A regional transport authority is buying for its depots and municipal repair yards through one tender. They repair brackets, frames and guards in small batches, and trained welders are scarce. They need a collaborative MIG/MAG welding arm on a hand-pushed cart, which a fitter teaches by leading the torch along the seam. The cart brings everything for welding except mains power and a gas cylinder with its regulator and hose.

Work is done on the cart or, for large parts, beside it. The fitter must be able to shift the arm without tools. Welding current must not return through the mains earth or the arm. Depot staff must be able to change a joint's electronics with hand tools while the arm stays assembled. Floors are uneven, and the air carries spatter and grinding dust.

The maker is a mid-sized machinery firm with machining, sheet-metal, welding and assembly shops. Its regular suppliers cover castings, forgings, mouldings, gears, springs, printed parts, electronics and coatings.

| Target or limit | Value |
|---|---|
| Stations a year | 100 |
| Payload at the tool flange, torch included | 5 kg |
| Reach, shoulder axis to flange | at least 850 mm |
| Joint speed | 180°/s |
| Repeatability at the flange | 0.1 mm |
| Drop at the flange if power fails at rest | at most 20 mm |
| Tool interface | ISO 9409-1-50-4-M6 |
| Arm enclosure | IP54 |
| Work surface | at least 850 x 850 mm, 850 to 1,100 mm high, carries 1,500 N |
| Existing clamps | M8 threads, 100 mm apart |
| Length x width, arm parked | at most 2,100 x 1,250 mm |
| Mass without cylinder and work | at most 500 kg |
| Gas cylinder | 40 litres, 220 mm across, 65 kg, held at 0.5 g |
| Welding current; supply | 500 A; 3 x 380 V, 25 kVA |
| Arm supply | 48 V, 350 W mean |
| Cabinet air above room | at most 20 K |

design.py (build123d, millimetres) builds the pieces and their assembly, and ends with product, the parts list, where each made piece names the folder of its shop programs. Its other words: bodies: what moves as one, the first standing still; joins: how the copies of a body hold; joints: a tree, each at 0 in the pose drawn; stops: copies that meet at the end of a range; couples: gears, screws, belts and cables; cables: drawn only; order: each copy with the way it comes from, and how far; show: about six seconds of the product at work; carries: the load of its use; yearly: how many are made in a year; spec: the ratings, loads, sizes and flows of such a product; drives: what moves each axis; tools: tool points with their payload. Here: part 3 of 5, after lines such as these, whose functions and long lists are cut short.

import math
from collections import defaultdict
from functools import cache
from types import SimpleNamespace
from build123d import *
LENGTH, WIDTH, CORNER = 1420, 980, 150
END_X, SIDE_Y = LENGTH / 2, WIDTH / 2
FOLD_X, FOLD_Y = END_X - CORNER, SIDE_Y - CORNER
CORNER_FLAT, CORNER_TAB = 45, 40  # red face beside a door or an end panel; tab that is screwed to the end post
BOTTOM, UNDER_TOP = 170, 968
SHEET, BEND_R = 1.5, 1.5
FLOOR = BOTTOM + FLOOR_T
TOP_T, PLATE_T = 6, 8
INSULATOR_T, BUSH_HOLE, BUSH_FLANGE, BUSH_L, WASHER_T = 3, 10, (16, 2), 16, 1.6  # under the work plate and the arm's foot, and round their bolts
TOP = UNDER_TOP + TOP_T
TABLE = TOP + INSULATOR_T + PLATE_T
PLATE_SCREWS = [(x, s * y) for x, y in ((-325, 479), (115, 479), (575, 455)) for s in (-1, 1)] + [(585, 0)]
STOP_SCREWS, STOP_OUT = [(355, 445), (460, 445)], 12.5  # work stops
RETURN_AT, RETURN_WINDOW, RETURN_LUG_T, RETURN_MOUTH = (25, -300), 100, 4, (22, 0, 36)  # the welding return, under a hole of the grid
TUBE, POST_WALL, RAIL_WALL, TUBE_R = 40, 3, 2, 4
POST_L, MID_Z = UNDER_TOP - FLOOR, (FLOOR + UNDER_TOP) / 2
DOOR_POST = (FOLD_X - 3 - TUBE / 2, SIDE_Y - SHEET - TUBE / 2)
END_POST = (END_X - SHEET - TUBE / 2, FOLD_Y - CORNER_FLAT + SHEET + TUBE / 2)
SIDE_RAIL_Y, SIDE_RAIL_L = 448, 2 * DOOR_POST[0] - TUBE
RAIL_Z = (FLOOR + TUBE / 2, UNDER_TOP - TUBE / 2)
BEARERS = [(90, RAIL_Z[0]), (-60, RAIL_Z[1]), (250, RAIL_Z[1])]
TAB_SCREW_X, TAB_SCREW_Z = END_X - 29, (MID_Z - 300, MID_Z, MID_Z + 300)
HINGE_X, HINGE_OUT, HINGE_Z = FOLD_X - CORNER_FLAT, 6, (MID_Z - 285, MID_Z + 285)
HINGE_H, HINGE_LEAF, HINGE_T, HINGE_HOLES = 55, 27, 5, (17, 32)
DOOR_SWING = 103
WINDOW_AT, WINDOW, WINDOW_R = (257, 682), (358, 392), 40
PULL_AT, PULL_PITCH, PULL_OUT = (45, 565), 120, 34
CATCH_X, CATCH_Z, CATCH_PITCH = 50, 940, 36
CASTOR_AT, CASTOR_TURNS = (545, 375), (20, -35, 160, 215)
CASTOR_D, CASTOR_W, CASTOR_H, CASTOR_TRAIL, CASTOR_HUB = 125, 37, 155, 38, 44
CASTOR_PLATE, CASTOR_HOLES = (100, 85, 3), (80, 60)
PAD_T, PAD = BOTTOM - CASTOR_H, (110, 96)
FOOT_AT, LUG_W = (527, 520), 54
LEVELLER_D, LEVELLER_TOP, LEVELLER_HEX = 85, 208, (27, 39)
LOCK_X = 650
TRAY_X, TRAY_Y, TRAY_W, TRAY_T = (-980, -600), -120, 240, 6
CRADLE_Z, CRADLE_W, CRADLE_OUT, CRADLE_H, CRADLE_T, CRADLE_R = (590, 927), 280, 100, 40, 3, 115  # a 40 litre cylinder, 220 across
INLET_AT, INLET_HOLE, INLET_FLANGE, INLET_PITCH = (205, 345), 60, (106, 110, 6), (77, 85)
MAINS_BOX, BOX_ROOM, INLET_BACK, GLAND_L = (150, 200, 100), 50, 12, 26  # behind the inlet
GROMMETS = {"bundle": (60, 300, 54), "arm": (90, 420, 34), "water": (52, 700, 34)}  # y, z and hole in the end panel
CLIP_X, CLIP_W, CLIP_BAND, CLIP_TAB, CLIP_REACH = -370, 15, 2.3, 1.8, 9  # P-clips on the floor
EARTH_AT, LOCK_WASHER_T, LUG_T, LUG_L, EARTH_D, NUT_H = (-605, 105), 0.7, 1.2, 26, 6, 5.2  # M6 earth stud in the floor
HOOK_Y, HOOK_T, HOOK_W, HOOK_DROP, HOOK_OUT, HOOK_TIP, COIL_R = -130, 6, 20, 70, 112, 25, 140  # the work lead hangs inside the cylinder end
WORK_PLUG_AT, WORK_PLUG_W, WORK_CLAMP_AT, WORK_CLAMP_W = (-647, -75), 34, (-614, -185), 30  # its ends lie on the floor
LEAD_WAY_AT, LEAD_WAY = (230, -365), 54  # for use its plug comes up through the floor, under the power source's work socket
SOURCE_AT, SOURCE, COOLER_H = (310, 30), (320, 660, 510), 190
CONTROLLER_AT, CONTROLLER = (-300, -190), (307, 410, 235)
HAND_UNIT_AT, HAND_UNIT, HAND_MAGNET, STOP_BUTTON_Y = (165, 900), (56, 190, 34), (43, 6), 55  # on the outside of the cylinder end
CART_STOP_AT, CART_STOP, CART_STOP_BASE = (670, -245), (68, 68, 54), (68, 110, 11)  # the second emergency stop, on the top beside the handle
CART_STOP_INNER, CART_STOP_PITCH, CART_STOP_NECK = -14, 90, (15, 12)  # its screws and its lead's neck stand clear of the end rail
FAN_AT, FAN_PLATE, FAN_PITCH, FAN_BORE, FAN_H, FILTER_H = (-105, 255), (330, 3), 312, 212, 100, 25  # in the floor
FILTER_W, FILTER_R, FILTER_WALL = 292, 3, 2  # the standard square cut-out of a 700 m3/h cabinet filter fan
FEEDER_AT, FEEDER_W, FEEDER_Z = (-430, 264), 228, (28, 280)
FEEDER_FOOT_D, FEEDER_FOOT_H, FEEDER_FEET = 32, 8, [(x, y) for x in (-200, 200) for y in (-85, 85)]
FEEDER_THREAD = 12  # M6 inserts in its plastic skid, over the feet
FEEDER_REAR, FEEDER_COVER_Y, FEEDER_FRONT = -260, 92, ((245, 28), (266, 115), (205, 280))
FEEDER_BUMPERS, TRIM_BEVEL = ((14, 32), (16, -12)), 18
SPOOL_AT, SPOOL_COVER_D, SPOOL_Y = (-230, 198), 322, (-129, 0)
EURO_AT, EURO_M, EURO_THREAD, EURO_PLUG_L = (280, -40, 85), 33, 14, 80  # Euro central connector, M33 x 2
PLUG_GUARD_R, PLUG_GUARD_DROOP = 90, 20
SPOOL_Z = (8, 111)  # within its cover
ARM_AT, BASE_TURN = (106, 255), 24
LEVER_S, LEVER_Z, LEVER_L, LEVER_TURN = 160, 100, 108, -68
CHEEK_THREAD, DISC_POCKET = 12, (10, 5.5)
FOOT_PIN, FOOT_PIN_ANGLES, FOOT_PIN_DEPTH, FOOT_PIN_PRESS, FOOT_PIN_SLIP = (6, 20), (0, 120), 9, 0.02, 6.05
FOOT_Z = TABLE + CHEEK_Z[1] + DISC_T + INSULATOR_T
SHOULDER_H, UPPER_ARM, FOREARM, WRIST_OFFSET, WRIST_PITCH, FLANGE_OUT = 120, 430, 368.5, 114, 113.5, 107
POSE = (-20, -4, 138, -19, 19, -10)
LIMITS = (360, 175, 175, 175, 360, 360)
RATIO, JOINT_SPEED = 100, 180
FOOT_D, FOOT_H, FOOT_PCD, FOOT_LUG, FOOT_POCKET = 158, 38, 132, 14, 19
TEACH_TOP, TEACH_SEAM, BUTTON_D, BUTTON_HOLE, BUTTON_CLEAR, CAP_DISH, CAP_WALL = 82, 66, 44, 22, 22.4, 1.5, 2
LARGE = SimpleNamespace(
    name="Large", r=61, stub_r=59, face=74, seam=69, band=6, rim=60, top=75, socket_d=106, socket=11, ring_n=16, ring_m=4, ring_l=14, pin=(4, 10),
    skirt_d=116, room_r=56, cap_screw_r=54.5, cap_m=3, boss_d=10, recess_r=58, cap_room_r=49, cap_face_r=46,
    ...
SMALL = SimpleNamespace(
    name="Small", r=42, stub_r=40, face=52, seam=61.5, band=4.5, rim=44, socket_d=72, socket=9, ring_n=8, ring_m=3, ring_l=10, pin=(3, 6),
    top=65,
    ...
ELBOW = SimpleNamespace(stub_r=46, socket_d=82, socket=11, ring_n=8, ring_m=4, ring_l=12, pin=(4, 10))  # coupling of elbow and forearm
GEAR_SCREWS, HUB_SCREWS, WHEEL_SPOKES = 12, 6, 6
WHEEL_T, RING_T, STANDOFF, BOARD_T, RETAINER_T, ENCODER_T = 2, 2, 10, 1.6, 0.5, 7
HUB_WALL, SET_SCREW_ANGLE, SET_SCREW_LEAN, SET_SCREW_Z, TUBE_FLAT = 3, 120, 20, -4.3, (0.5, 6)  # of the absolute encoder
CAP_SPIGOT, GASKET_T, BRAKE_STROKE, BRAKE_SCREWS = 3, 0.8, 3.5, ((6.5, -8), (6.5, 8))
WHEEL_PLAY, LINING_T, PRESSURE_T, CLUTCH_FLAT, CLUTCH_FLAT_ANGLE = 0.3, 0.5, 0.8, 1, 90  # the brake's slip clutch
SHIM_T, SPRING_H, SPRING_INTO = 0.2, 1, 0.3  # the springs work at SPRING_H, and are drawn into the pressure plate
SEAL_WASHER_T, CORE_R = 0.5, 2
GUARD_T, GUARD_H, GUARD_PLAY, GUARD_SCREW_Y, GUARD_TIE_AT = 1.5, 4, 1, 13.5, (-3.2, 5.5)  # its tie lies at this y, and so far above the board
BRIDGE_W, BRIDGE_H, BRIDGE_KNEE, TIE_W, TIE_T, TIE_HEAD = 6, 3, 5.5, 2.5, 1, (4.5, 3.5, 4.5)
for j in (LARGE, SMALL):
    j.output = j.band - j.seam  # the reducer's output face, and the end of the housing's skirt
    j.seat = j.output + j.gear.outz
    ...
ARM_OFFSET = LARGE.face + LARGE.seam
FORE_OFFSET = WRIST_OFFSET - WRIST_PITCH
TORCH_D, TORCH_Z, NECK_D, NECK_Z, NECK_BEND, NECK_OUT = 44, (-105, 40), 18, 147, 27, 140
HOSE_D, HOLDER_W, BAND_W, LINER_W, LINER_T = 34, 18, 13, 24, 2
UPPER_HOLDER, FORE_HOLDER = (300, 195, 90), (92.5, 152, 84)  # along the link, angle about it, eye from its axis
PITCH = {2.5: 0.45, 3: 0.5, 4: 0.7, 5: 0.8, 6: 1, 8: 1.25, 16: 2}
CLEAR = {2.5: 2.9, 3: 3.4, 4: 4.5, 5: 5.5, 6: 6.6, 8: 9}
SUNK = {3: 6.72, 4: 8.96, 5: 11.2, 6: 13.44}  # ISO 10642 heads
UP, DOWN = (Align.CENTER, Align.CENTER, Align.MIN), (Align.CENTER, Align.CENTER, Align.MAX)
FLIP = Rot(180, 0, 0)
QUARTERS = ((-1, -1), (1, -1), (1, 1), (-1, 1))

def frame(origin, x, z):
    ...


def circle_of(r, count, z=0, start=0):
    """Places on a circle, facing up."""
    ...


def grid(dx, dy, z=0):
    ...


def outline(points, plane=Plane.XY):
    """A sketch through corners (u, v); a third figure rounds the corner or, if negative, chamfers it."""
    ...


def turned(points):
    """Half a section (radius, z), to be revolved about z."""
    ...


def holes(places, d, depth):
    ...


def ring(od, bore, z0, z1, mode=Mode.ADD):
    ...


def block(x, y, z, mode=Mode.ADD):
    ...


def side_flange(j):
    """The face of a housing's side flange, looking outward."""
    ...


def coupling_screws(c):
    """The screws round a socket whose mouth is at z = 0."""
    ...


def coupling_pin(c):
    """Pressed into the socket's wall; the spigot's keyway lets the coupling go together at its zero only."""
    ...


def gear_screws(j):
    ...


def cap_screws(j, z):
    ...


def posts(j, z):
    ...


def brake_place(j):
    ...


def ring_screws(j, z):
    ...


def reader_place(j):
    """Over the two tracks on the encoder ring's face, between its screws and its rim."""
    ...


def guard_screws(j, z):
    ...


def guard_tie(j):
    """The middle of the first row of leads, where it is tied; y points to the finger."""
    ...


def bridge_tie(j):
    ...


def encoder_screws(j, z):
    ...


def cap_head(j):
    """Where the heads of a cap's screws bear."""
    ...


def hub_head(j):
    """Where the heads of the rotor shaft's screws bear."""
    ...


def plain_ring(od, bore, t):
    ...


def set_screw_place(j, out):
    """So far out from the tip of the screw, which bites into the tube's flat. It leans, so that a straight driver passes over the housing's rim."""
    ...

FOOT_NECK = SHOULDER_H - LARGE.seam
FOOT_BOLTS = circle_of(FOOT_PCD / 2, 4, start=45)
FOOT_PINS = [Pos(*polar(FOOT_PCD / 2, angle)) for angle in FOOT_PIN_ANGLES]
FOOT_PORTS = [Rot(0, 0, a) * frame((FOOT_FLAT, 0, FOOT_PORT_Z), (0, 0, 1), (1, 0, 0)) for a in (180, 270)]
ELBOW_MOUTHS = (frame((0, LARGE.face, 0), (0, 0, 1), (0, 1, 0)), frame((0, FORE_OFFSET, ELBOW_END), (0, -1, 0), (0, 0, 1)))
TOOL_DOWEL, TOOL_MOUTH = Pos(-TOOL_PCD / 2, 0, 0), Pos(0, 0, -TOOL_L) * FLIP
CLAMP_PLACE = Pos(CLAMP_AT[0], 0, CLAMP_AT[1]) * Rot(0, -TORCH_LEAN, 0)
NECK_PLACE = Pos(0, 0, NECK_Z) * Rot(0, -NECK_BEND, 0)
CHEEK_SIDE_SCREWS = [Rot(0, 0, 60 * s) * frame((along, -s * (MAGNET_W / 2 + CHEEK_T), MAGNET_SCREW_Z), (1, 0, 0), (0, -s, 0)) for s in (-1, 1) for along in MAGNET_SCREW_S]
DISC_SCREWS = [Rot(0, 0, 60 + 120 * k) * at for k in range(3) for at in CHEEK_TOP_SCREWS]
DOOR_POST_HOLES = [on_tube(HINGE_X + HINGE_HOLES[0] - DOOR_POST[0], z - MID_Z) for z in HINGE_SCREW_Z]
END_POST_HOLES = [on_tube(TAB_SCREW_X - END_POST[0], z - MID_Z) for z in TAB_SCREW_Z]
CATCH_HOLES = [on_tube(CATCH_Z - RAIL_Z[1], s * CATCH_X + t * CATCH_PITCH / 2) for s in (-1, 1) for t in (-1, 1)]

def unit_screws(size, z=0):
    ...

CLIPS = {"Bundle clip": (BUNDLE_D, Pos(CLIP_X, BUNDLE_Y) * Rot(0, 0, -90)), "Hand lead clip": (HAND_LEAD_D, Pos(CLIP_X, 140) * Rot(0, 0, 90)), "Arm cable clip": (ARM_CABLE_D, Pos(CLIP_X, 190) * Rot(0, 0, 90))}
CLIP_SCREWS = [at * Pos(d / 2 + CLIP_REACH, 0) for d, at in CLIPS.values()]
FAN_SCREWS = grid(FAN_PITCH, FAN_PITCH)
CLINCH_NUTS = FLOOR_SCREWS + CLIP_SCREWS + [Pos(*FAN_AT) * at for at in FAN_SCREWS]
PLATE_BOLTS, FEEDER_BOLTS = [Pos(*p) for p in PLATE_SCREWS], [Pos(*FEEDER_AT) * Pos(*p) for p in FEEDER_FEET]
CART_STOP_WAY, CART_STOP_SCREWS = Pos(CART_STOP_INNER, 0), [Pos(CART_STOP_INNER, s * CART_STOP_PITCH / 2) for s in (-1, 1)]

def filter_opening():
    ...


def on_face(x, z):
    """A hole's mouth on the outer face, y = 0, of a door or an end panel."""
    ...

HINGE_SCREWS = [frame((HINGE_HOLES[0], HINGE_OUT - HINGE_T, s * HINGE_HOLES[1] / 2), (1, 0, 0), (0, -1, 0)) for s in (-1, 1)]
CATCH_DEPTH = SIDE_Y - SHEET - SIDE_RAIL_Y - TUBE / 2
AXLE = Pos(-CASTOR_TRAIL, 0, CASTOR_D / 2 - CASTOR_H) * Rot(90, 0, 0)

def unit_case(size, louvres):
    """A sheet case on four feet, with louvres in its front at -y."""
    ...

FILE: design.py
@cache
def make_power_source_bumper():
    with BuildPart() as part:
        extrude(outline([(-22, -75), (22, -55), (22, 55), (-22, 75)]), 14)
    return part.part


@cache
def make_controller():
    return unit_case(CONTROLLER, range(60, 180, 28))


FAN_GLAND = frame((-FAN_BORE / 2, 0, FAN_H - 35), (0, 1, 0), (-1, 0, 0))


@cache
def make_cabinet_fan():
    """Draws air from under the cart through a mat and blows it out of the slots: 4 kW warm it by 17 K. Mat and blades aren't drawn."""
    (w, t), d, case = FAN_PLATE, FAN_BORE + 8, FILTER_W + 2 * FILTER_WALL
    with BuildPart() as part:
        Box(w, w, t, align=UP)
        Box(case, case, FILTER_H, align=UP)
        Cylinder(d / 2, FAN_H, align=UP)
        with Locations(FAN_GLAND):
            Cylinder(9.5, GLAND_L, align=UP)
        extrude(filter_opening(), FILTER_H - FILTER_WALL, mode=Mode.SUBTRACT)  # the mat's room
        ring(FAN_BORE, 0, 0, FAN_H, Mode.SUBTRACT)
        ring(92, 0, FILTER_H + 10, FAN_H)  # motor
        with BuildSketch(Plane.XY.offset(FAN_H)):  # finger guard
            for r in range(96, 50, -10):
                Circle(r + 1)
                Circle(r - 1, mode=Mode.SUBTRACT)
            with PolarLocations(0, 2, 45, 180):
                Rectangle(FAN_BORE + 4, 4)
        extrude(amount=-3)
        holes([Pos(0, 0, t) * at for at in FAN_SCREWS], CLEAR[6], t)
    return part.part


@cache
def make_hand_unit():
    """The controller's hand unit, with start keys and the emergency stop. Its magnetic back holds it on any steel face of the cart or the work."""
    with BuildPart() as part:
        Box(*HAND_UNIT, align=UP)
        fillet(part.edges().filter_by(Axis.Z), 16)
        with Locations(*[(0, y, HAND_UNIT[2]) for y in (-65, -35, -5)]):
            Cylinder(8, 2, align=UP)
        ring(HAND_MAGNET[0], 0, 0, HAND_MAGNET[1], Mode.SUBTRACT)
    return part.part


@cache
def make_hand_unit_magnet():
    return plain_ring(HAND_MAGNET[0], 0, HAND_MAGNET[1])


@cache
def make_stop_button():
    with BuildPart() as part:
        revolve(turned([(0, 0), (11, 0), (11, 12), (18, 12), (18, 22, 5), (0, 22)]), Axis.Z)
    return part.part


@cache
def make_cart_stop_box():
    """Its neck takes the lead down through the top."""
    with BuildPart() as part:
        Box(*CART_STOP_BASE, align=UP)
        Box(*CART_STOP, align=UP)
        with Locations(CART_STOP_WAY):
            Cylinder(CART_STOP_NECK[0] / 2, CART_STOP_NECK[1], align=DOWN)
        holes([Pos(0, 0, CART_STOP_BASE[2]) * at for at in CART_STOP_SCREWS], CLEAR[5], CART_STOP_BASE[2])
    return part.part


@cache
def make_cart_stop_button():
    with BuildPart() as part:
        revolve(turned([(0, 0), (11, 0), (11, 14), (20, 14), (20, 24, 5), (0, 24)]), Axis.Z)
    return part.part


def feeder_side(back=0):
    """The front of the feeder from the side, moved back by so much."""
    return [(x - back, z) for x, z in FEEDER_FRONT]


def feeder_section(grow=0):
    """Across the feeder: upright sides, with bevels above and below."""
    (z0, z1), y = FEEDER_Z, FEEDER_W / 2 + grow
    return outline([(-y, z0, -10), (y, z0, -10), (y, z1 + grow, -22), (-y, z1 + grow, -22)], Plane.YZ)


FEEDER_INSERTS = [Pos(*p, FEEDER_FOOT_H) * FLIP for p in FEEDER_FEET]
FEEDER_SCREWS = [(9, 50), (9, 150), (9, 248), (155, 248), (200, 50)]
FEEDER_KNOBS = Pos(FEEDER_FRONT[1][0], 0, FEEDER_FRONT[1][1]) * Rot(0, 90 - math.degrees(math.atan2(FEEDER_FRONT[1][0] - FEEDER_FRONT[2][0], FEEDER_FRONT[2][1] - FEEDER_FRONT[1][1])), 0)
FEEDER_BUNDLE = (FEEDER_REAR, 66, 105)
FEEDER_INLETS = [frame((FEEDER_REAR, y, 52), (0, 1, 0), (-1, 0, 0)) for y in (20, 44, 74)]  # water in, water out, gas
FEEDER_OUTLETS = [frame((FEEDER_FRONT[0][0], y, 60), (0, 1, 0), (1, 0, 0)) for y in (20, 55)]  # the torch's water
EURO_PLACE = frame(EURO_AT, (0, 1, 0), (1, 0, 0))
SPOOL_AXIS = frame((SPOOL_AT[0], SPOOL_Y[1], SPOOL_AT[1]), (1, 0, 0), (0, -1, 0))


SPOOL_SEAT = SPOOL_AXIS * Pos(0, 0, -4)


def feeder_body(front, back, grow=0):
    with BuildPart() as part:
        extrude(feeder_section(grow), 400, both=True)
        extrude(outline([*front, *back[::-1]], Plane.XZ), FEEDER_W, both=True, mode=Mode.INTERSECT)
    return part.part


@cache
def make_feeder_case():
    (z0, z1), w = FEEDER_Z, FEEDER_W / 2
    with BuildPart() as part:
        add(feeder_body(feeder_side(), [(FEEDER_REAR, z0), (FEEDER_REAR, z1)]))
        block((FEEDER_REAR, 0), (-FEEDER_W, 4), (z0, z1), Mode.SUBTRACT)  # the spool's place
        block((FEEDER_REAR, 0), (FEEDER_COVER_Y, w), (z0, z1), Mode.SUBTRACT)
        block((15, 190), (12 - w, 0), (z0 + 15, z1 - 30), Mode.SUBTRACT)  # the drive's bay, behind the lid
        holes([frame((0, -25, 131), (0, 0, 1), (-1, 0, 0))], 10, 15)  # the wire's way in
        holes([SPOOL_SEAT], 16, 24)
        block((FEEDER_REAR, 235), (12 - w, w - 12), (FEEDER_FOOT_H, z0))  # skid
        block((-84, 0), (10 - w, 4), (z0, 120))
        ring_z = z1 + 45
        with BuildLine() as bow:  # handle
            FilletPolyline((-22, 22 - w, 120), (-22, 22 - w, ring_z), (-22, -12, ring_z), (-22, -12, 120), radius=25)
        with BuildSketch(Plane((-22, 22 - w, 120))):
            Circle(12)
        sweep(path=bow.line)
        legs = [Pos(x, y, FEEDER_FOOT_H) for x, y in FEEDER_FEET if x < 0]  # the rear feet stand lower, on the top
        with Locations(*legs):
            Cylinder(FEEDER_FOOT_D / 2 - 2, TABLE - TOP, align=DOWN)
        holes(legs, CLEAR[6], TABLE - TOP)
        holes(FEEDER_INSERTS, 6, FEEDER_THREAD)
        for x in (40, 150):  # the lid's hinges
            block((x - 18, x + 18), (-w + 26, -w + 50), (z1, z1 + 6))
        block((92, 122), (-w - 3, -w), (60, 100))  # its latch
        block((98, 116), (-w - 3, -w - 1), (64, 82), Mode.SUBTRACT)
        block((0, 210), (-w, 1 - w), (z0 + 14, z0 + 15), Mode.SUBTRACT)  # its seam
        for x in (45, 115):
            for z in (75, 100, 205, 230):  # louvres
                block((x - 22, x + 22), (w, w + 4), (z - 5, z + 5))
                block((x - 19, x + 19), (w, w + 3), (z - 5, z + 1), Mode.SUBTRACT)
        block((45, 120), (w, w + 1), (125, 180))  # rating plate
        with Locations(*[frame((x, w, z), (1, 0, 0), (0, 1, 0)) for x, z in FEEDER_SCREWS]):
            Cone(4.5, 3, 2.5, align=UP)
        with Locations(FEEDER_KNOBS * Pos(-100, 0)):  # control panel
            Box(125, 160, 1.5, align=UP)
        with Locations(*[FEEDER_KNOBS * Pos(-50, y) for y in (-55, 0, 55)]):
            Cylinder(5, 4, align=UP)
        with Locations(*[FEEDER_KNOBS * Pos(-75, y) for y in (-30, 35)]):
            Cylinder(15, 22, align=UP)
        with Locations(FEEDER_KNOBS * Pos(-130, 0)):  # display
            Box(40, 130, 3, align=UP)
            with Locations((0, -28, 3), (0, 28, 3)):  # its two windows
                Box(26, 52, 1, align=DOWN, mode=Mode.SUBTRACT)
        for (x, z), (out, high) in zip(FEEDER_FRONT[1:], FEEDER_BUMPERS):  # chin and brow, which guard the panel
            extrude(outline([(x - 20, z), (x + out, z, 4), (x + out, z + high, 4), (x - 20, z + high)], Plane.XZ), w - 26, both=True)
        with Locations(frame((FEEDER_FRONT[0][0], 8, 92), (0, 1, 0), (1, 0, 0))):  # the socket for the torch's switch
            Cylinder(8, GLAND_L, align=UP)
        with Locations(*FEEDER_INLETS, *FEEDER_OUTLETS):
            Cylinder(9, GLAND_L, align=UP)
        with Locations(EURO_PLACE):
            Cylinder(EURO_M / 2, 35, align=DOWN)
    return part.part


@cache
def make_feeder_foot():
    with BuildPart() as part:
        Cone(FEEDER_FOOT_D / 2 - 2, FEEDER_FOOT_D / 2, FEEDER_FOOT_H, align=UP)
        ring(CLEAR[6], 0, 0, FEEDER_FOOT_H, Mode.SUBTRACT)
    return part.part


@cache
def make_torch_plug():
    """Takes wire, gas and welding current from the feeder into the hose; its tail is ribbed."""
    ribs = [p for z in range(53, EURO_PLUG_L - 4, 8) for p in ((18, z), (20, z + 1), (20, z + 4), (18, z + 5))]
    with BuildPart() as part:
        revolve(turned([(0, 0), (EURO_M / 2, 0), (EURO_M / 2, 2 - EURO_THREAD), (23, 2 - EURO_THREAD), (23, 10, 2), (20, 10), (20, 50), *ribs, (HOSE_D / 2 + 1, EURO_PLUG_L), (0, EURO_PLUG_L)]), Axis.Z)
    return part.part


@cache
def make_plug_guard():
    """The coil that keeps the hose from kinking behind its plug, bent through a quarter turn."""
    bend = Axis((PLUG_GUARD_R, 0, 0), (0, 1, 0))
    with BuildPart() as part:
        with BuildSketch():
            Circle(HOSE_D / 2)
        revolve(axis=bend, revolution_arc=90)
        with Locations(*[Pos(PLUG_GUARD_R, 0) * Rot(0, angle, 0) * Pos(-PLUG_GUARD_R, 0) for angle in range(5, 90, 8)]):
            Cylinder(HOSE_D / 2 + 3, 4)
    return part.part


@cache
def make_feeder_cover():
    z0, z1 = FEEDER_Z
    with BuildPart() as part:
        add(feeder_body([(0, z0), (0, z1)], [(FEEDER_REAR, z0), (FEEDER_REAR, z1)]))
        block((FEEDER_REAR, 0), (-FEEDER_W, FEEDER_COVER_Y), (z0, z1), Mode.SUBTRACT)
    return part.part


@cache
def make_feeder_trim():
    """The red cheeks at both sides of the front."""
    with BuildPart() as part:
        add(feeder_body(feeder_side(-4), feeder_side(34), 4))
        add(feeder_body(feeder_side(), feeder_side(60)), mode=Mode.SUBTRACT)
        block((0, 400), (24 - FEEDER_W / 2, FEEDER_W / 2 - 24), (0, 400), Mode.SUBTRACT)
        (x, z), back = feeder_side(-4)[0], feeder_side(36)[0][0]
        extrude(outline([(back, z), (x, z), (back, z + TRIM_BEVEL)], Plane.XZ), FEEDER_W, both=True, mode=Mode.SUBTRACT)  # their slanted lower ends
    return part.part


@cache
def make_feeder_drive():
    """Gearmotor plate with four rolls and two pressure knobs."""
    with BuildPart() as part:
        block((25, 180), (-14, 0), (70, 190))
        with Locations(*[on_face(x, z) * Pos(0, 0, 14) for x in (75, 130) for z in (112, 150)]):
            Cylinder(18.5, 22, align=UP)
        with Locations((40, -22, 180), (165, -22, 180)):
            Cylinder(11, 45, align=UP)
    return part.part


@cache
def make_spool_cover():
    r, t = SPOOL_COVER_D / 2, SPOOL_Y[1] - SPOOL_Y[0]
    steps = [p for k, x in enumerate((135, 112, 89, 66)) for p in ((x, t - 8 + 2 * k), (x - 3, t - 6 + 2 * k))]
    with BuildPart() as part:
        revolve(turned([(0, -24), (8, -24), (8, -4), (30, -4), (30, 0), (r - 3, 0, 10), (r - 3, t / 2 - 6), (r, t / 2 - 4), (r, t / 2 + 4), (r - 3, t / 2 + 6), (r - 3, t - 8, 12), *steps, (52, t), (52, t + 2), (0, t + 2)]), Axis.Z)
        revolve(turned([(25, SPOOL_Z[0]), (r - 8, SPOOL_Z[0]), (r - 8, SPOOL_Z[1]), (25, SPOOL_Z[1])]), Axis.Z, mode=Mode.SUBTRACT)
        holes([Rot(0, 0, -24) * frame((r, 0, 25), (0, 0, 1), (1, 0, 0))], 12, 12)  # the wire's way out
        with Locations(Rot(0, 0, 93) * Pos(r + 2, 0, t / 2)):  # latch
            Box(18, 70, 36)
            with GridLocations(0, 14, 1, 4):
                with Locations((9, 0)):
                    Box(6, 6, 36, mode=Mode.SUBTRACT)
    return part.part


@cache
def make_wire_spool():
    """A 300 spool on its 50 hub."""
    a, b = SPOOL_Z
    with BuildPart() as part:
        revolve(turned([(25, a), (150, a), (150, a + 4), (138, a + 4), (138, b - 4), (150, b - 4), (150, b), (25, b)]), Axis.Z)
    return part.part


# Screws: the origin is where the head bears, the shank points down.

HEADS = {"ISO4762": {2.5: (4.5, 2.5, 2), 3: (5.5, 3, 2.5), 4: (7, 4, 3), 5: (8.5, 5, 4), 6: (10, 6, 5), 8: (13, 8, 6)}, "ISO7380": {3: (5.7, 1.65, 2), 5: (9.5, 2.75, 3), 6: (10.5, 3.3, 4), 8: (14, 4.4, 5)},
         "ISO10642": {3: (SUNK[3], 0, 2), 4: (SUNK[4], 0, 2.5), 5: (SUNK[5], 0, 3), 6: (SUNK[6], 0, 4)}}


@cache
def make_screw(standard, m, length):
    d, high, key = HEADS[standard][m]
    head = {"ISO4762": [(m / 2, 0), (d / 2, 0), (d / 2, high), (0, high)], "ISO7380": [(m / 2, 0), (d / 2, 0), (d / 2, 0.2 * high), (0.33 * d, high), (0, high)], "ISO10642": [(m / 2, (m - d) / 2), (d / 2, 0), (0, 0)]}
    with BuildPart() as part:
        revolve(turned([(0, -length), (m / 2, -length), *head[standard]]), Axis.Z)
        with BuildSketch(Plane.XY.offset(high)):
            RegularPolygon(key / 2, 6, major_radius=False)
        extrude(amount=-0.55 * key, mode=Mode.SUBTRACT)
    return part.part


@cache
def make_hexagon_bolt(m, length, across, high):
    with BuildPart() as part:
        with BuildSketch():
            RegularPolygon(across / 2, 6, major_radius=False)
        extrude(amount=high)
        Cylinder(m / 2, length, align=DOWN)
    return part.part


@cache
def make_nut(m, across, high):
    with BuildPart() as part:
        with BuildSketch():
            RegularPolygon(across / 2, 6, major_radius=False)
            Circle(m / 2, mode=Mode.SUBTRACT)
        extrude(amount=high)
    return part.part


@cache
def make_set_screw(m, length):
    with BuildPart() as part:
        revolve(turned([(0, 0), (m / 2, 0), (m / 2, -length, -0.35), (0, -length)]), Axis.Z)
    return part.part


@cache
def make_dowel(d, length):
    with BuildPart() as part:
        revolve(turned([(0, 0), (d / 2, 0, -0.1 * d), (d / 2, length, -0.1 * d), (0, length)]), Axis.Z)
    return part.part


# ---------------------------------------------------------------- where everything goes, in the order of assembly

PLACES, BODIES, SCREWS = defaultdict(list), defaultdict(list, cart=[]), {}
JOINS, JOINTS, COUPLES, DRIVES, STOPS, CABLES, ORDER = [], [], [], [], [], [], []
HERE, ABOVE, BELOW = Location(), (0, 0, 1), (0, 0, -1)
SCREW_NAMES = {"ISO4762": "Socket screw", "ISO7380": "Button screw", "ISO10642": "Countersunk screw"}


def point(at, p=(0, 0, 0)):
    return [round(v, 4) for v in (at * Pos(*p)).position]


def heading(at, way=ABOVE):
    return [round(v, 6) for v in ((at * Pos(*way)).position - at.position).normalized()]


def place(name, at=HERE, body="cart"):
    PLACES[name].append(at)
    BODIES[body].append(f"{name}-{len(PLACES[name])}")
    return BODIES[body][-1]


def put(copies, at=HERE, way=ABOVE, travel=60):
    return {"put": [copies] if isinstance(copies, str) else list(copies), "from": heading(at, way), "travel": travel}


def group(name, steps, at, way, travel):
    return [{"group": name, "steps": steps}, put("@" + name, at, way, travel)]


def by_way(steps, *path):
    """The same steps, by several straight moves."""
    return [{"put": step["put"], "path": [list(move) for move in path]} for step in steps]


def fasten(name, places, body, travel):
    """One step for each direction from which these screws or nuts go in."""
    ways = defaultdict(list)
    for at in places:
        ways[tuple(round(v, 4) + 0 for v in heading(at))].append((place(name, at, body), at))
    return [put([c for c, _ in same], same[0][1], ABOVE, travel) for same in ways.values()]


def screws(standard, m, length, at, places, body="cart"):
    name = f"{SCREW_NAMES[standard]} M{m}x{length}"
    SCREWS[name] = (standard, m, length)
    return fasten(name, [at * p for p in places], body, length + 2)


def join(kind, one, *others):
    JOINS.extend([one, other, kind] for other in others)


def hinge(name, on, moves, at, way=ABOVE, **more):
    JOINTS.append({"name": name, "type": "hinge", "on": on, "moves": moves, "at": point(at), "axis": heading(at, way), **more})


HOOK_PLACE = Pos(-END_POST[0], HOOK_Y, UNDER_TOP - TUBE)

def weld_frame():
    floor, top = place("Floor", Pos(0, 0, FLOOR)), place("Top", Pos(0, 0, TOP))
    door_posts = [place("Door post", frame((sx * DOOR_POST[0], sy * DOOR_POST[1], MID_Z), (sx, 0, 0), (0, 0, -sx * sy))) for sx, sy in QUARTERS]
    end_posts = [place("End post", frame((sx * END_POST[0], sy * END_POST[1], MID_Z), (sx, 0, 0), (0, 0, sx * sy))) for sx, sy in QUARTERS]
    clinch_nuts = [place("Clinch nut", Pos(0, 0, BOTTOM) * at * FLIP) for at in CLINCH_NUTS]
    join("press", floor, *clinch_nuts)
    steps, end_rails = [put(floor), put(clinch_nuts, way=BELOW, travel=10), put(door_posts + end_posts)], defaultdict(list)
    join("weld", floor, *door_posts, *end_posts)
    join("weld", top, *door_posts, *end_posts)
    for z, sheet, side_rail in zip(RAIL_Z, (floor, top), ("Side rail", "Catch rail")):
        across = lambda name, x: place(name, frame((x, 0, z), (1, 0, 0), (0, 1, 0)))
        cross, ends = [across("Cross rail", s * DOOR_POST[0]) for s in (-1, 1)], [across("End rail", s * END_POST[0]) for s in (-1, 1)]
        sides = [place(side_rail, frame((0, s * SIDE_RAIL_Y, z), ABOVE, (s, 0, 0))) for s in (-1, 1)]
        bearers = [across("Bearer", x) for x, level in BEARERS if level == z]
        for (sx, sy), door_post, end_post in zip(QUARTERS, door_posts, end_posts):
            join("weld", door_post, cross[sx > 0], sides[sy > 0])
            join("weld", end_post, ends[sx > 0])
        for bearer in bearers:
            join("weld", bearer, *sides)
        join("weld", sheet, *cross, *ends, *sides, *bearers)
        for s, rail in zip((-1, 1), ends):
            end_rails[s].append(rail)
        steps += [put(cross + ends), put(sides), put(bearers)]
    under = [place("Castor pad", frame((sx * CASTOR_AT[0], sy * CASTOR_AT[1], BOTTOM - PAD_T / 2), (sx, 0, 0), (0, 0, sx * sy))) for sx, sy in QUARTERS]
    under += [place("Lock pad", Pos(LOCK_X, 0, BOTTOM - PAD_T / 2)), place("Cylinder tray", Pos(0, TRAY_Y, BOTTOM))]
    join("weld", floor, *under)
    steps += [put(top), put(under, way=BELOW)]
    for s, name in ((1, "Handle end panel"), (-1, "Cylinder end panel")):
        panel = place(name, Pos(s * END_X, 0, 0) * Rot(0, 0, 90 * s))
        join("weld", panel, *end_rails[s])
        steps.append(put(panel, way=(s, 0, 0)))
    cradles = [place("Cradle", Pos(-END_X, TRAY_Y, z)) for z in CRADLE_Z]
    join("weld", panel, *cradles)
    hook = place("Lead hook", HOOK_PLACE * Rot(90, 0, 0))
    join("weld", hook, end_rails[-1][1])
    return steps + [put(cradles, way=(-1, 0, 0)), {"put": [hook], "path": [[0, 0, -20], [300, 0, 0], [0, -WIDTH, 0]]}]


def from_within(steps, sx, sy):
    """Through a door's opening to the inner side of an end post."""
    return by_way(steps, (0, -20 * sy, 0), (-300 * sx, 0, 0), (0, 300 * sy, 0))


def set_rivet_nuts():
    steps = []
    for tube, places, m in (("Door post", DOOR_POST_HOLES, 5), ("End post", END_POST_HOLES, 5), ("Catch rail", CATCH_HOLES, 4)):
        for k, at in enumerate(PLACES[tube], 1):
            nuts = fasten(f"Rivet nut M{m}", [at * p for p in places], "cart", 15)
            steps += from_within(nuts, *QUARTERS[k - 1]) if tube == "End post" else nuts
            join("crimp", f"{tube}-{k}", *steps[-1]["put"])
    return steps


def fit_running_gear():
    steps, bolts = [], [at * FLIP for at in grid(*CASTOR_HOLES, -CASTOR_PLATE[2])]
    for k, ((sx, sy), turn) in enumerate(zip(QUARTERS, CASTOR_TURNS), 1):
        at = Pos(sx * CASTOR_AT[0], sy * CASTOR_AT[1], CASTOR_H)
        fork = at * Rot(0, 0, turn)
        steps.append(put([place("Castor plate", at), place("Castor fork", fork, f"fork {k}"), place("Castor wheel", fork, f"wheel {k}")], way=BELOW))
        for s in (-1, 1):  # past the fork
            steps += by_way(fasten("Hexagon bolt M8x16", [at * b for b in bolts if s * b.position.X > 0], "cart", 18), (0, 0, -18), (80 * s, 0, 0), (0, 0, -120))
        hinge(f"castor {k} swivel", "cart", f"fork {k}", at)
        hinge(f"castor {k} wheel", f"fork {k}", f"wheel {k}", fork * AXLE)
        at = Pos(sx * FOOT_AT[0], sy * FOOT_AT[1], 0)
        steps += [put(place("Levelling foot", at, f"leveller {k}"), way=BELOW), *fasten("Lock nut M16", [at * Pos(0, 0, BOTTOM)], f"leveller {k}", 45)]
        JOINTS.append({"name": f"leveller {k}", "type": "screw", "on": "cart", "moves": f"leveller {k}", "at": point(at), "axis": ABOVE, "pitch": PITCH[16], "range": [0, 360 * (CASTOR_H - LEVELLER_HEX[1]) / PITCH[16]]})
    at = Pos(LOCK_X, 0, CASTOR_H)
    steps.append(put([place(name, at) for name in ("Floor lock", "Floor lock shoe", "Floor lock pedal")], way=BELOW))
    return steps + fasten("Hexagon bolt M8x16", [at * b for b in bolts], "cart", 18)


def on_end(y, z):
    """A place on the outside of the cylinder end; its y is up."""
    return frame((-END_X, y, z), (0, -1, 0), (-1, 0, 0))


LUG_PLACE = Pos(*EARTH_AT, FLOOR + LOCK_WASHER_T + NUT_H)


def fit_earth():
    """One nut fixes the stud in the floor, a second one holds the lug; the washers' teeth bite to bare metal."""
    steps = fasten("Earth stud", [Pos(*EARTH_AT, BOTTOM) * FLIP], "cart", 25)
    nut_on = lambda at: [put(place("Lock washer", at), travel=25), *fasten("Nut M6", [at * Pos(0, 0, LOCK_WASHER_T)], "cart", 25)]
    return steps + nut_on(Pos(*EARTH_AT, FLOOR)) + [put(place("Earth lug", LUG_PLACE), travel=25)] + nut_on(LUG_PLACE * Pos(0, 0, LUG_T))


def fit_panels():
    steps = []
    for sx, sy in QUARTERS:
        steps.append(put(place("Left corner panel" if sx == sy else "Right corner panel", Rot(0, 0, 180 * (sx < 0))), way=(sx, 0, 0), travel=220))
        inside = screws("ISO7380", 5, 16, HERE, [frame((sx * TAB_SCREW_X, sy * (FOLD_Y - CORNER_FLAT), z), (1, 0, 0), (0, -sy, 0)) for z in TAB_SCREW_Z])
        steps += from_within(inside, sx, sy)
    grommets = [place(name, on_end(*GROMMETS[key][:2])) for name, key in (("Bundle grommet", "bundle"), ("Cable grommet", "arm"), ("Cable grommet", "water"))]
    at = on_end(*INLET_AT)
    steps += [put(grommets, at, travel=12), {"put": [place("Mains box", at)], "path": [[330, 0, 0], [0, 500, 0]]}, put([place("Mains inlet", at), place("Mains inlet lid", at)], at)]
    return steps + screws("ISO7380", 5, 16, at, grid(*INLET_PITCH, INLET_FLANGE[2]))


def fit_straps():
    steps = []
    for k, at in enumerate(PLACES["Cradle"], 1):
        strap = place("Cylinder strap", at)
        join("tie", strap, f"Cradle-{k}")
        steps.append({"put": [strap], "in_place": "threaded"})
    return steps


COOLER_PLACE, CONTROLLER_PLACE, FEEDER_PLACE = Pos(*SOURCE_AT, FLOOR), Pos(*CONTROLLER_AT, FLOOR), Pos(*FEEDER_AT, TABLE)
SOURCE_PLACE, FAN_PLACE, HAND_UNIT_PLACE = COOLER_PLACE * Pos(0, 0, COOLER_H), Pos(*FAN_AT, FLOOR), on_end(*HAND_UNIT_AT) * Rot(0, 0, 90)
CART_STOP_PLACE = Pos(*CART_STOP_AT, TOP)


def fit_units():
    over_the_sill = [[0, 0, TUBE + 10], [0, -WIDTH, 0]]
    steps = [{"put": [place("Water cooler", COOLER_PLACE)], "path": over_the_sill}, *by_way(screws("ISO4762", 6, 10, COOLER_PLACE, unit_screws(SOURCE, 3)), *over_the_sill)]
    bumpers = [place("Power source bumper", SOURCE_PLACE * on_face(s * 132, z) * Pos(0, 0, SOURCE[1] / 2)) for s in (-1, 1) for z in (110, 425)]
    steps += [put([place("Power source", SOURCE_PLACE), place("Power source panel", SOURCE_PLACE), *bumpers], way=(0, -1, 0), travel=WIDTH), *screws("ISO4762", 6, 12, SOURCE_PLACE, unit_screws(SOURCE, 3))]
    steps += by_way([put([place(name, Pos(0, 0, FLOOR) * at) for name, (_, at) in CLIPS.items()]), *screws("ISO4762", 6, 10, Pos(0, 0, FLOOR + CLIP_TAB), CLIP_SCREWS)], (0, 0, 2 * TUBE), over_the_sill[1])
    controller, hand_unit = place("Controller", CONTROLLER_PLACE), [place(name, HAND_UNIT_PLACE) for name in ("Hand unit magnet", "Hand unit")]
    join("magnet", hand_unit[0], "Cylinder end panel-1")  # outside the cabinet; its 6 m lead lets the operator carry it round the cart with the doors shut
    steps += by_way([put(place("Cabinet fan", FAN_PLACE)), *screws("ISO4762", 6, 10, FAN_PLACE * Pos(0, 0, FAN_PLATE[1]), FAN_SCREWS)], (0, 0, FAN_H + 20), (0, WIDTH, 0))
    return steps + [{"put": [controller], "path": over_the_sill}, *by_way(screws("ISO4762", 6, 10, CONTROLLER_PLACE, unit_screws(CONTROLLER, 3)), *over_the_sill),
                    put([*hand_unit, place("Stop button", HAND_UNIT_PLACE * Pos(0, STOP_BUTTON_Y, HAND_UNIT[2]))], HAND_UNIT_PLACE),
                    put([place("Cart stop box", CART_STOP_PLACE), place("Cart stop button", CART_STOP_PLACE * Pos(0, 0, CART_STOP[2]))]),
                    *screws("ISO7380", 5, 16, CART_STOP_PLACE * Pos(0, 0, CART_STOP_BASE[2]), CART_STOP_SCREWS)]


def hang_door(body, piece, turn, hand):
    side, out = Rot(0, 0, turn) * Pos(0, -SIDE_Y, 0), (0, -1, 0)
    at = side * on_face(hand * CATCH_X, CATCH_Z) * Pos(0, 0, -SHEET - CATCH_DEPTH)
    catch, leaf = place("Door catch", at), place(piece, side, body)
    steps = [put(catch, at), *screws("ISO4762", 4, 16, at, [Pos(s * CATCH_PITCH / 2, 0, 3) for s in (-1, 1)])]
    at = side * on_face(hand * PULL_AT[0], PULL_AT[1])
    built = [put(leaf), put(place("Door pull", at, body), at), *screws("ISO7380", 6, 12, at, [Pos(0, s * PULL_PITCH / 2, -SHEET) * FLIP for s in (-1, 1)], body)]
    if piece == "Window door":
        pane = place("Window pane", side * on_face(*WINDOW_AT) * Pos(0, 0, -SHEET), body)
        join("glue", pane, leaf)  # on foam tape
        built.append(put(pane, side, (0, 1, 0)))
    fixed = []
    for z in HINGE_Z:
        pin = side * Pos(hand * HINGE_X, -HINGE_OUT, z)
        on_post, on_door = pin * Rot(0, 180 * (hand < 0), 0), pin * Rot(0, 180 * (hand > 0), 0)
        built += [put([place("Hinge frame leaf", on_post), place("Hinge door leaf", on_door, body)], side, out), *screws("ISO10642", 5, 16, on_door, HINGE_SCREWS, body)]
        built += fasten("Lock nut M5", [on_door * p * Pos(0, 0, -HINGE_T - SHEET) * FLIP for p in HINGE_SCREWS], body, 10)
        fixed += [on_post * p for p in HINGE_SCREWS]
    hinge(body, "cart", body, pin, (0, 0, hand), range=[0, DOOR_SWING], holds_by="hand")  # it swings freely; shut, the magnetic catch holds it
    STOPS.append({"joint": body, "at": 0, "between": [leaf, catch]})
    return steps + group(body, built, side, out, 80) + screws("ISO10642", 5, 20, HERE, fixed)


RETURN_PLACE = Pos(*RETURN_AT, TABLE - PLATE_T) * FLIP


def fit_work_plate():
    """Sheet and bushes insulate the plate from the frame; the nuts go on with thread-locker. The welding return is screwed straight to the plate, on a spot that is masked and left bare."""
    stops, at = [Pos(*p) for p in STOP_SCREWS], RETURN_PLACE * Pos(0, 0, RETURN_LUG_T)
    steps = [put(place("Insulating sheet", Pos(0, 0, TABLE - PLATE_T))), put(place("Work plate", Pos(0, 0, TABLE)))]
    steps += fasten("Plate washer", [Pos(0, 0, TABLE) * p for p in PLATE_BOLTS], "cart", 10) + screws("ISO4762", 8, 30, Pos(0, 0, TABLE + WASHER_T), PLATE_BOLTS)
    down, out = (0, 0, -TUBE - 20), (0, -WIDTH, 0)
    for x, y in PLATE_SCREWS:
        for name, z in (("Insulating bush", 0), ("Plate washer", BUSH_FLANGE[1]), ("Nut M8", BUSH_FLANGE[1] + WASHER_T)):
            steps += by_way(fasten(name, [Pos(x, y, UNDER_TOP - z) * FLIP], "cart", 15), down, (0, 100 - y, 0), (-x, 0, 0), out)
    steps += fasten("Thin nut M8", [Pos(0, 0, TABLE) * p for p in stops], "cart", 10) + screws("ISO4762", 8, 20, Pos(0, 0, TABLE + STOP_OUT), stops)
    return steps + by_way([put(place("Return lug", RETURN_PLACE)), put(place("Return washer", at)), *screws("ISO4762", 8, 12, at, [Pos(0, 0, LOCK_WASHER_T)])], down, out)


WORK_PLUG_PLACE = frame((*WORK_PLUG_AT, FLOOR + WORK_PLUG_W / 2), (1, 0, 0), (0, -1, 0))
WORK_CLAMP_PLACE = Pos(*WORK_CLAMP_AT, FLOOR + WORK_CLAMP_W / 2) * Rot(0, 0, 90)


def stow_work_lead():
    """The welding return for work beside the cart. Stowed, it is plugged in nowhere."""
    ends = [place("Work lead plug", WORK_PLUG_PLACE), place("Work clamp", WORK_CLAMP_PLACE)]
    for end in ends:
        join("rests", end, "Floor-1")
    return [put(place("Floor grommet", Pos(*LEAD_WAY_AT, BOTTOM) * FLIP), way=BELOW, travel=12), *by_way([put(ends)], (0, 0, CONTROLLER[2] + 30), (300, 0, 0), (0, -WIDTH, 0))]


PLUG_GUARD_PLACE = FEEDER_PLACE * EURO_PLACE * Pos(0, 0, EURO_PLUG_L) * Rot(0, 0, 180 + PLUG_GUARD_DROOP)


def fit_feeder():
    """Four screws hold it down through its feet. They go in from under the top with thread-locker, half a turn past touching."""
    feeder = [place(name, FEEDER_PLACE) for name in ("Feeder case", "Feeder cover", "Feeder trim", "Feeder drive")]
    spool = [place(name, FEEDER_PLACE * SPOOL_AXIS) for name in ("Spool cover", "Wire spool")]
    feet = [place("Feeder foot", FEEDER_PLACE * Pos(x, y, (TOP - TABLE) * (x < 0))) for x, y in FEEDER_FEET]
    bolts = by_way(screws("ISO4762", 6, 35, Pos(0, 0, UNDER_TOP), [at * FLIP for at in FEEDER_BOLTS]), (0, 0, -2 * TUBE), (200, 0, 0), (0, WIDTH, 0))
    at = FEEDER_PLACE * EURO_PLACE
    return [put(feeder + feet), *bolts, put(spool, way=(0, -1, 0)), put([place("Torch plug", at), place("Plug guard", PLUG_GUARD_PLACE)], at, travel=20)]


BASE_PLACE = Pos(*ARM_AT, TABLE) * Rot(0, 0, BASE_TURN)
FOOT_PLACE = Pos(*ARM_AT, FOOT_Z) * Rot(0, 0, BASE_TURN)


def pin_socket(c, socket, mouth, body):
    at = mouth * coupling_pin(c)
    pin = place("Coupling pin {}x{}".format(*c.pin), at * Pos(0, 0, -c.pin[1]), body)
    join("press", pin, socket)
    return put(pin, at, ABOVE, c.pin[1] + 2)


def build_base():
    """On the work plate a magnet gives about 1.9 kN: together 470 N m against tipping and, even on oil, 107 N m against turning.

    On them the controller keeps J1 under 60 N m, and if the power fails J1's brake slips at 70 N m.
    """
    steps = []
    for k in range(3):
        at, body = BASE_PLACE * Rot(0, 0, 120 * k), f"magnet lever {k + 1}"
        lever = at * Pos(LEVER_S, 0, 0) * Rot(0, 0, LEVER_TURN)
        unit = [place("Magnet", at), place("Magnet top", at), place("Magnet lever", lever, body)]
        hinge(body, "cart", body, lever, range=[0, -2 * LEVER_TURN], holds_by=unit[:0:-1])
        join("magnet", unit[0], "Work plate-1")
        steps.append(put(unit))
    for k in range(3):
        at = BASE_PLACE * Rot(0, 0, 60 + 120 * k)
        steps += [put(place("Base cheek", at), at, (1, 0, 0)), *screws("ISO7380", 6, 20, at, CHEEK_SIDE_SCREWS)]
    at = FOOT_PLACE * Pos(0, 0, -INSULATOR_T)
    disc, pins = place("Base disc", at), [place("Foot pin", at * p * Pos(0, 0, -FOOT_PIN_DEPTH)) for p in FOOT_PINS]
    join("press", disc, *pins)
    steps += [put(disc), *screws("ISO4762", 5, 20, at * Pos(0, 0, -DISC_POCKET[1]), DISC_SCREWS), put(pins, travel=15), put(place("Insulating pad", FOOT_PLACE))]
    foot, bolts = place("Foot", FOOT_PLACE), [FOOT_PLACE * Pos(0, 0, FOOT_LUG) * p for p in FOOT_BOLTS]
    steps += [put(foot), pin_socket(LARGE, foot, FOOT_PLACE * Pos(0, 0, FOOT_NECK), "cart"), *fasten("Insulating bush", bolts, "cart", 60)]
    steps += fasten("Foot washer", [p * Pos(0, 0, BUSH_FLANGE[1]) for p in bolts], "cart", 40) + screws("ISO4762", 8, 35, Pos(0, 0, BUSH_FLANGE[1] + WASHER_T), bolts)
    socket, spare = (FOOT_PLACE * port for port in FOOT_PORTS)
    steps += [put([place("Base socket", socket), place("Base plug", socket)], socket, travel=20), put(place("Port cover", spare), spare, travel=20)]
    return group("magnet base", steps, HERE, ABOVE, 60)


# The links' frames, each on its axis.
LINKS = ["cart", "shoulder", "upper arm", "forearm", "wrist 1", "wrist 2", "tool"]
SHOULDER = Pos(*ARM_AT, FOOT_Z + SHOULDER_H) * Rot(0, 0, POSE[0])
UPPER = SHOULDER * Rot(0, POSE[1], 0)
FORE = UPPER * Pos(0, 0, UPPER_ARM) * Rot(0, POSE[2], 0)
WRIST_1 = FORE * Pos(0, WRIST_OFFSET, FOREARM) * Rot(0, POSE[3], 0)
WRIST_2 = WRIST_1 * Pos(0, 0, WRIST_PITCH) * Rot(0, 0, POSE[4])
TOOL = WRIST_2 * Rot(0, POSE[5], 0)
X, Y, MINUS_Y = (1, 0, 0), (0, 1, 0), (0, -1, 0)
# For each axis: its size, the housing's place and link, the output's place and link, and the axis' sense along the housing's z.
AXES = [SimpleNamespace(name=f"J{k}", j=j, at=at, link=LINKS[link], out=out, out_link=LINKS[out_link], sense=sense) for k, (j, at, link, out, out_link, sense) in enumerate([
    (LARGE, SHOULDER * frame((0, 0, 0), Y, ABOVE), 1, FOOT_PLACE * Pos(0, 0, SHOULDER_H), 0, 1),
    (LARGE, UPPER * frame((0, ARM_OFFSET, 0), ABOVE, Y), 2, SHOULDER * frame((0, ARM_OFFSET, 0), ABOVE, Y), 1, 1),
    (LARGE, UPPER * frame((0, ARM_OFFSET, UPPER_ARM), BELOW, Y), 2, FORE * frame((0, ARM_OFFSET, 0), ABOVE, Y), 3, 1),
    (SMALL, FORE * frame((0, FORE_OFFSET, FOREARM), BELOW, MINUS_Y), 3, WRIST_1 * frame((0, -WRIST_PITCH, 0), BELOW, MINUS_Y), 4, -1),
    (SMALL, WRIST_1 * frame((0, 0, 0), MINUS_Y, BELOW), 4, WRIST_2 * frame((0, 0, -WRIST_PITCH), Y, BELOW), 5, -1),
    (SMALL, WRIST_2 * frame((0, 0, 0), BELOW, Y), 5, TOOL * frame((0, 0, 0), X, Y), 6, 1)], 1)]
for a, rows in zip(AXES, ((2, 2), (2, 2), (2, 1), (1, 1), (1, 1), (1, 0))):  # rows of leads through the side flange and through the tube
    a.flange_rows, a.tube_rows = rows
TOOL_FACE = AXES[5].out * Pos(0, 0, -FLANGE_OUT) * FLIP
TORCH_PLACE = TOOL_FACE * CLAMP_PLACE
NOZZLE_PLACE = TORCH_PLACE * NECK_PLACE * Pos(0, 0, NECK_OUT)


def build_joint(k):
    """Builds joint k aside, all but its cap, and lists its axis, gearing and drive.

    The arm's screws go in with medium thread-locker, which also seals the couplings' through holes.
    The bearing is pressed against the shaft's collar on the bench. Its outer ring floats, and it goes in and comes out with the rotor, on the cap's side.
    The motor's leads, and in the wrist those from the side flange, are laid in their way before its guard is screwed on.
    """
    a = AXES[k]
    j, g, at, rotor_body, pin_body, wheel_body = a.j, a.j.gear, a.at, f"{a.name} rotor", f"{a.name} brake pin", f"{a.name} brake wheel"
    fixed = lambda name, z=0, turn=HERE: place(f"{j.name} {name}", at * Pos(0, 0, z) * turn, a.link)
    spun = lambda name, z=0, turn=HERE: place(f"{j.name} {name}", at * Pos(0, 0, z) * turn, rotor_body)
    driven = lambda name, z=0, turn=HERE: place(f"{j.name} {name}", a.out * Pos(0, 0, z) * turn, a.out_link)
    stack = j.stack_top - j.motor.stack
    case, core, magnets, shaft = fixed("housing"), fixed("stator", stack), spun("rotor", stack), spun("rotor shaft")
    unit = [fixed("reducer", j.seat, FLIP), driven("reducer output", j.seat, FLIP), spun("reducer input", j.seat, FLIP)]
    bearing = [fixed("bearing outer ring", j.wall_under), spun("bearing inner ring", j.wall_under)]
    flange, tube, board, ring_copy = driven("output flange", j.output), place(f"{j.name} cable tube", at * Rot(0, 0, SET_SCREW_ANGLE), a.out_link), fixed("driver board", j.board), spun("encoder ring", j.hub_end)
    reader = place("Encoder reader", at * Pos(0, 0, j.board) * reader_place(j), a.link)
    encoder = [fixed("absolute encoder", j.retainer), place(f"{j.name} absolute encoder hub", at * Pos(0, 0, j.retainer), a.out_link)]
    solenoid = [place("Brake solenoid", at * brake_place(j), a.link), place("Brake pin", at * brake_place(j), pin_body)]
    for kind, one, other in (("glue", core, case), ("glue", magnets, shaft), ("press", bearing[1], shaft), ("glue", tube, flange), ("solder", reader, board)):
        join(kind, one, other)
    steps = [put(case, at), pin_socket(j, case, at * side_flange(j), a.link), put([core, fixed("windings", stack)], at, BELOW, 110), put(unit, at, BELOW, 110)]
    steps += screws("ISO4762", g.m, j.gear_screw, at * Pos(0, 0, j.seat - g.ft), [p * FLIP for p in gear_screws(j)], a.link)
    steps += group(f"{a.name} rotor", [put(shaft, at), put(bearing, at, ABOVE, 20), put(magnets, at, BELOW, 40)], at, ABOVE, 90)
    steps += screws("ISO4762", 3, j.hub_screw, at, circle_of(g.ipcd / 2, HUB_SCREWS, hub_head(j)), rotor_body)
    spring = spun("clutch spring", j.clutch + SHIM_T) if k else place("Light clutch spring", at * Pos(0, 0, j.clutch + SHIM_T), rotor_body)
    clutch = [spun("clutch shim", j.clutch), spring, spun("pressure plate", j.wheel - LINING_T - PRESSURE_T), spun("clutch lining", j.wheel - LINING_T), place(f"{j.name} brake wheel", at * Pos(0, 0, j.wheel), wheel_body), spun("clutch lining", j.wheel + WHEEL_T)]
    steps += [*(put(copy, at) for copy in (*clutch, ring_copy)), *screws("ISO4762", 2.5, 6, at, ring_screws(j, j.hub_end + RING_T), rotor_body)]
    steps += [put(solenoid, at), *screws("ISO4762", 2.5, 8, at * brake_place(j), [Pos(*p, 2.5) for p in BRAKE_SCREWS], a.link)]
    a.guard = fixed("wire guard")
    steps += [put(a.guard, at), *screws("ISO4762", 2.5, 8, at, guard_screws(j, j.wall + GUARD_H), a.link)]
    steps += group(f"{a.name} output", [put(flange, at), put(tube, at, BELOW, 140)], at, BELOW, 140)
    steps += screws("ISO4762", g.m, j.output_screw, a.out, [p * FLIP for p in circle_of(g.opcd / 2, GEAR_SCREWS, j.output - j.web)], a.out_link)
    steps += fasten("Standoff", [at * p for p in posts(j, j.wall)], a.link, 40) + group(f"{a.name} board", [put(board, at), put(reader, at, BELOW)], at, ABOVE, 40)
    steps += fasten("Standoff", [at * p for p in posts(j, j.board + BOARD_T)], a.link, 30)
    steps += [put(encoder, at), *fasten("Set screw", [at * Pos(0, 0, j.retainer) * set_screw_place(j, 3)], a.out_link, 60)]
    bare_posts = posts(j, j.retainer + RETAINER_T)[2 if a.tube_rows else 0:]
    steps += [put(fixed("retaining plate", j.retainer), at), *screws("ISO7380", 3, 6, at, bare_posts, a.link), *screws("ISO4762", 2.5, 5, at, encoder_screws(j, j.retainer + RETAINER_T), a.link)]
    steps.append(put(driven("sealing band", -j.seam), at, BELOW, 25))
    # The range is the free arm's; on the cart the controller also keeps it off the top, the feeder and its own links
    hinge(a.name, LINKS[k], LINKS[k + 1], at, (0, 0, a.sense), range=[-LIMITS[k] - POSE[k], LIMITS[k] - POSE[k]])
    hinge(rotor_body, a.link, rotor_body, at, (0, 0, a.sense))
    hinge(wheel_body, rotor_body, wheel_body, at, holds_by=clutch[3:5])
    JOINTS.append({"name": pin_body, "type": "slide", "on": a.link, "moves": pin_body, "at": point(at * brake_place(j)), "axis": heading(at, BELOW), "range": [0, BRAKE_STROKE], "holds_by": solenoid})
    COUPLES.append({"follows": rotor_body, "drive": a.name, "ratio": RATIO if a.link == LINKS[k + 1] else -RATIO, "between": [unit[2], unit[1]], "unit": True})
    DRIVES.append({"joint": a.name, "by": [core, magnets], "rated": j.rated, "peak": j.peak, "speed": JOINT_SPEED, "brake": True})
    return steps


def tie_leads(a, finger, at, rows):
    tie = place("Large cable tie" if rows == 2 else "Small cable tie", a.at * at, a.link)
    join("tie", tie, finger)
    return {"put": [tie], "in_place": "tied"}


def close_joint(a):
    """A cap goes on when the joint is in the arm and its leads, whose plugs pass the tubes and the large ways, have been threaded, tied and plugged in."""
    j, at = a.j, a.at
    steps = [tie_leads(a, a.guard, guard_tie(j), a.flange_rows)]
    if a.tube_rows:
        bridge = place(f"{j.name} wire bridge", at, a.link)
        steps += [put(bridge, at), *screws("ISO7380", 3, 8, at, posts(j, j.retainer + RETAINER_T + BRIDGE_H)[:2], a.link), tie_leads(a, bridge, bridge_tie(j), a.tube_rows)]
    steps += [put(place(f"{j.name} cap gasket", at * Pos(0, 0, j.rim), a.link), at, travel=20)]
    if a is AXES[-1]:
        face = at * Pos(0, 0, TEACH_TOP - CAP_DISH)
        steps += group("teach cap", [put(place("Teach cap", at, a.link), at), put(place("Teach button", face, a.link), at), *fasten("Teach button nut", [face * Pos(0, 0, -CAP_WALL) * FLIP], a.link, 60)], at, ABOVE, 20)
    else:
        steps.append(put(place(f"{j.name} cap", at, a.link), at, travel=20))
    steps += fasten(f"{j.name} sealing washer", [at * p for p in cap_screws(j, cap_head(j))], a.link, 40)
    return steps + screws("ISO4762", j.cap_m, 16, at, cap_screws(j, cap_head(j) + SEAL_WASHER_T), a.link)


def couple(c, mouth, body):
    return screws("ISO10642", c.ring_m, c.ring_l, mouth, coupling_screws(c), body)


def output_mouth(a):
    return a.out * Pos(0, 0, -a.j.seam)


def build_arm():
    j1, j2, j3, j4, j5, j6 = AXES
    mouth = lambda a: a.at * side_flange(a.j)
    shoulder = group("J1", build_joint(0), j1.at, ABOVE, 30) + group("J2", build_joint(1), j2.at, ABOVE, 30) + couple(LARGE, mouth(j1), "shoulder")
    steps = group("shoulder joints", shoulder, j1.at, ABOVE, 30) + couple(LARGE, output_mouth(j1), "cart") + close_joint(j1)
    at = mouth(j2)
    bands = [place("Large sealing band", end, "upper arm") for end in (at, mouth(j3))]
    steps += group("upper tube", [put(place("Upper tube", at, "upper arm"), at), put(bands[0], at, BELOW, 25), put(bands[1], at, ABOVE, 25)], at, ABOVE, 30) + couple(LARGE, at, "upper arm")
    steps += group("J3", build_joint(2), at, ABOVE, 30) + couple(LARGE, mouth(j3), "upper arm")
    elbow = place("Elbow", FORE, "forearm")
    pins = [pin_socket(c, elbow, FORE * at, "forearm") for c, at in zip((LARGE, ELBOW), ELBOW_MOUTHS)]
    steps += group("elbow", [put(elbow), *pins], FORE, MINUS_Y, 30) + couple(LARGE, FORE * ELBOW_MOUTHS[0], "forearm")
    at = FORE * ELBOW_MOUTHS[1]
    steps += [put(place("Forearm tube", at, "forearm"), at, ABOVE, 30), *couple(ELBOW, at, "forearm"), put(place("Small sealing band", mouth(j4), "forearm"), at, ABOVE, 25)]
    for k, link in ((3, "forearm"), (4, "wrist 1"), (5, "wrist 2")):
        steps += group(AXES[k].name, build_joint(k), mouth(AXES[k]), BELOW, 30) + couple(SMALL, mouth(AXES[k]), link)
    flange, at = place("Tool flange", TOOL_FACE, "tool"), TOOL_FACE * TOOL_MOUTH
    steps += group("tool flange", [put(flange), pin_socket(SMALL, flange, at, "tool")], TOOL_FACE, ABOVE, 30) + couple(SMALL, at, "tool")
    return steps + [step for a in AXES[1:] for step in close_joint(a)]


UPPER_HOLDER_PLACE = UPPER * Pos(0, ARM_OFFSET, UPPER_HOLDER[0]) * Rot(0, 0, UPPER_HOLDER[1])
FORE_HOLDER_PLACE = FORE * Pos(0, FORE_OFFSET, FORE_HOLDER[0]) * Rot(0, 0, FORE_HOLDER[1])
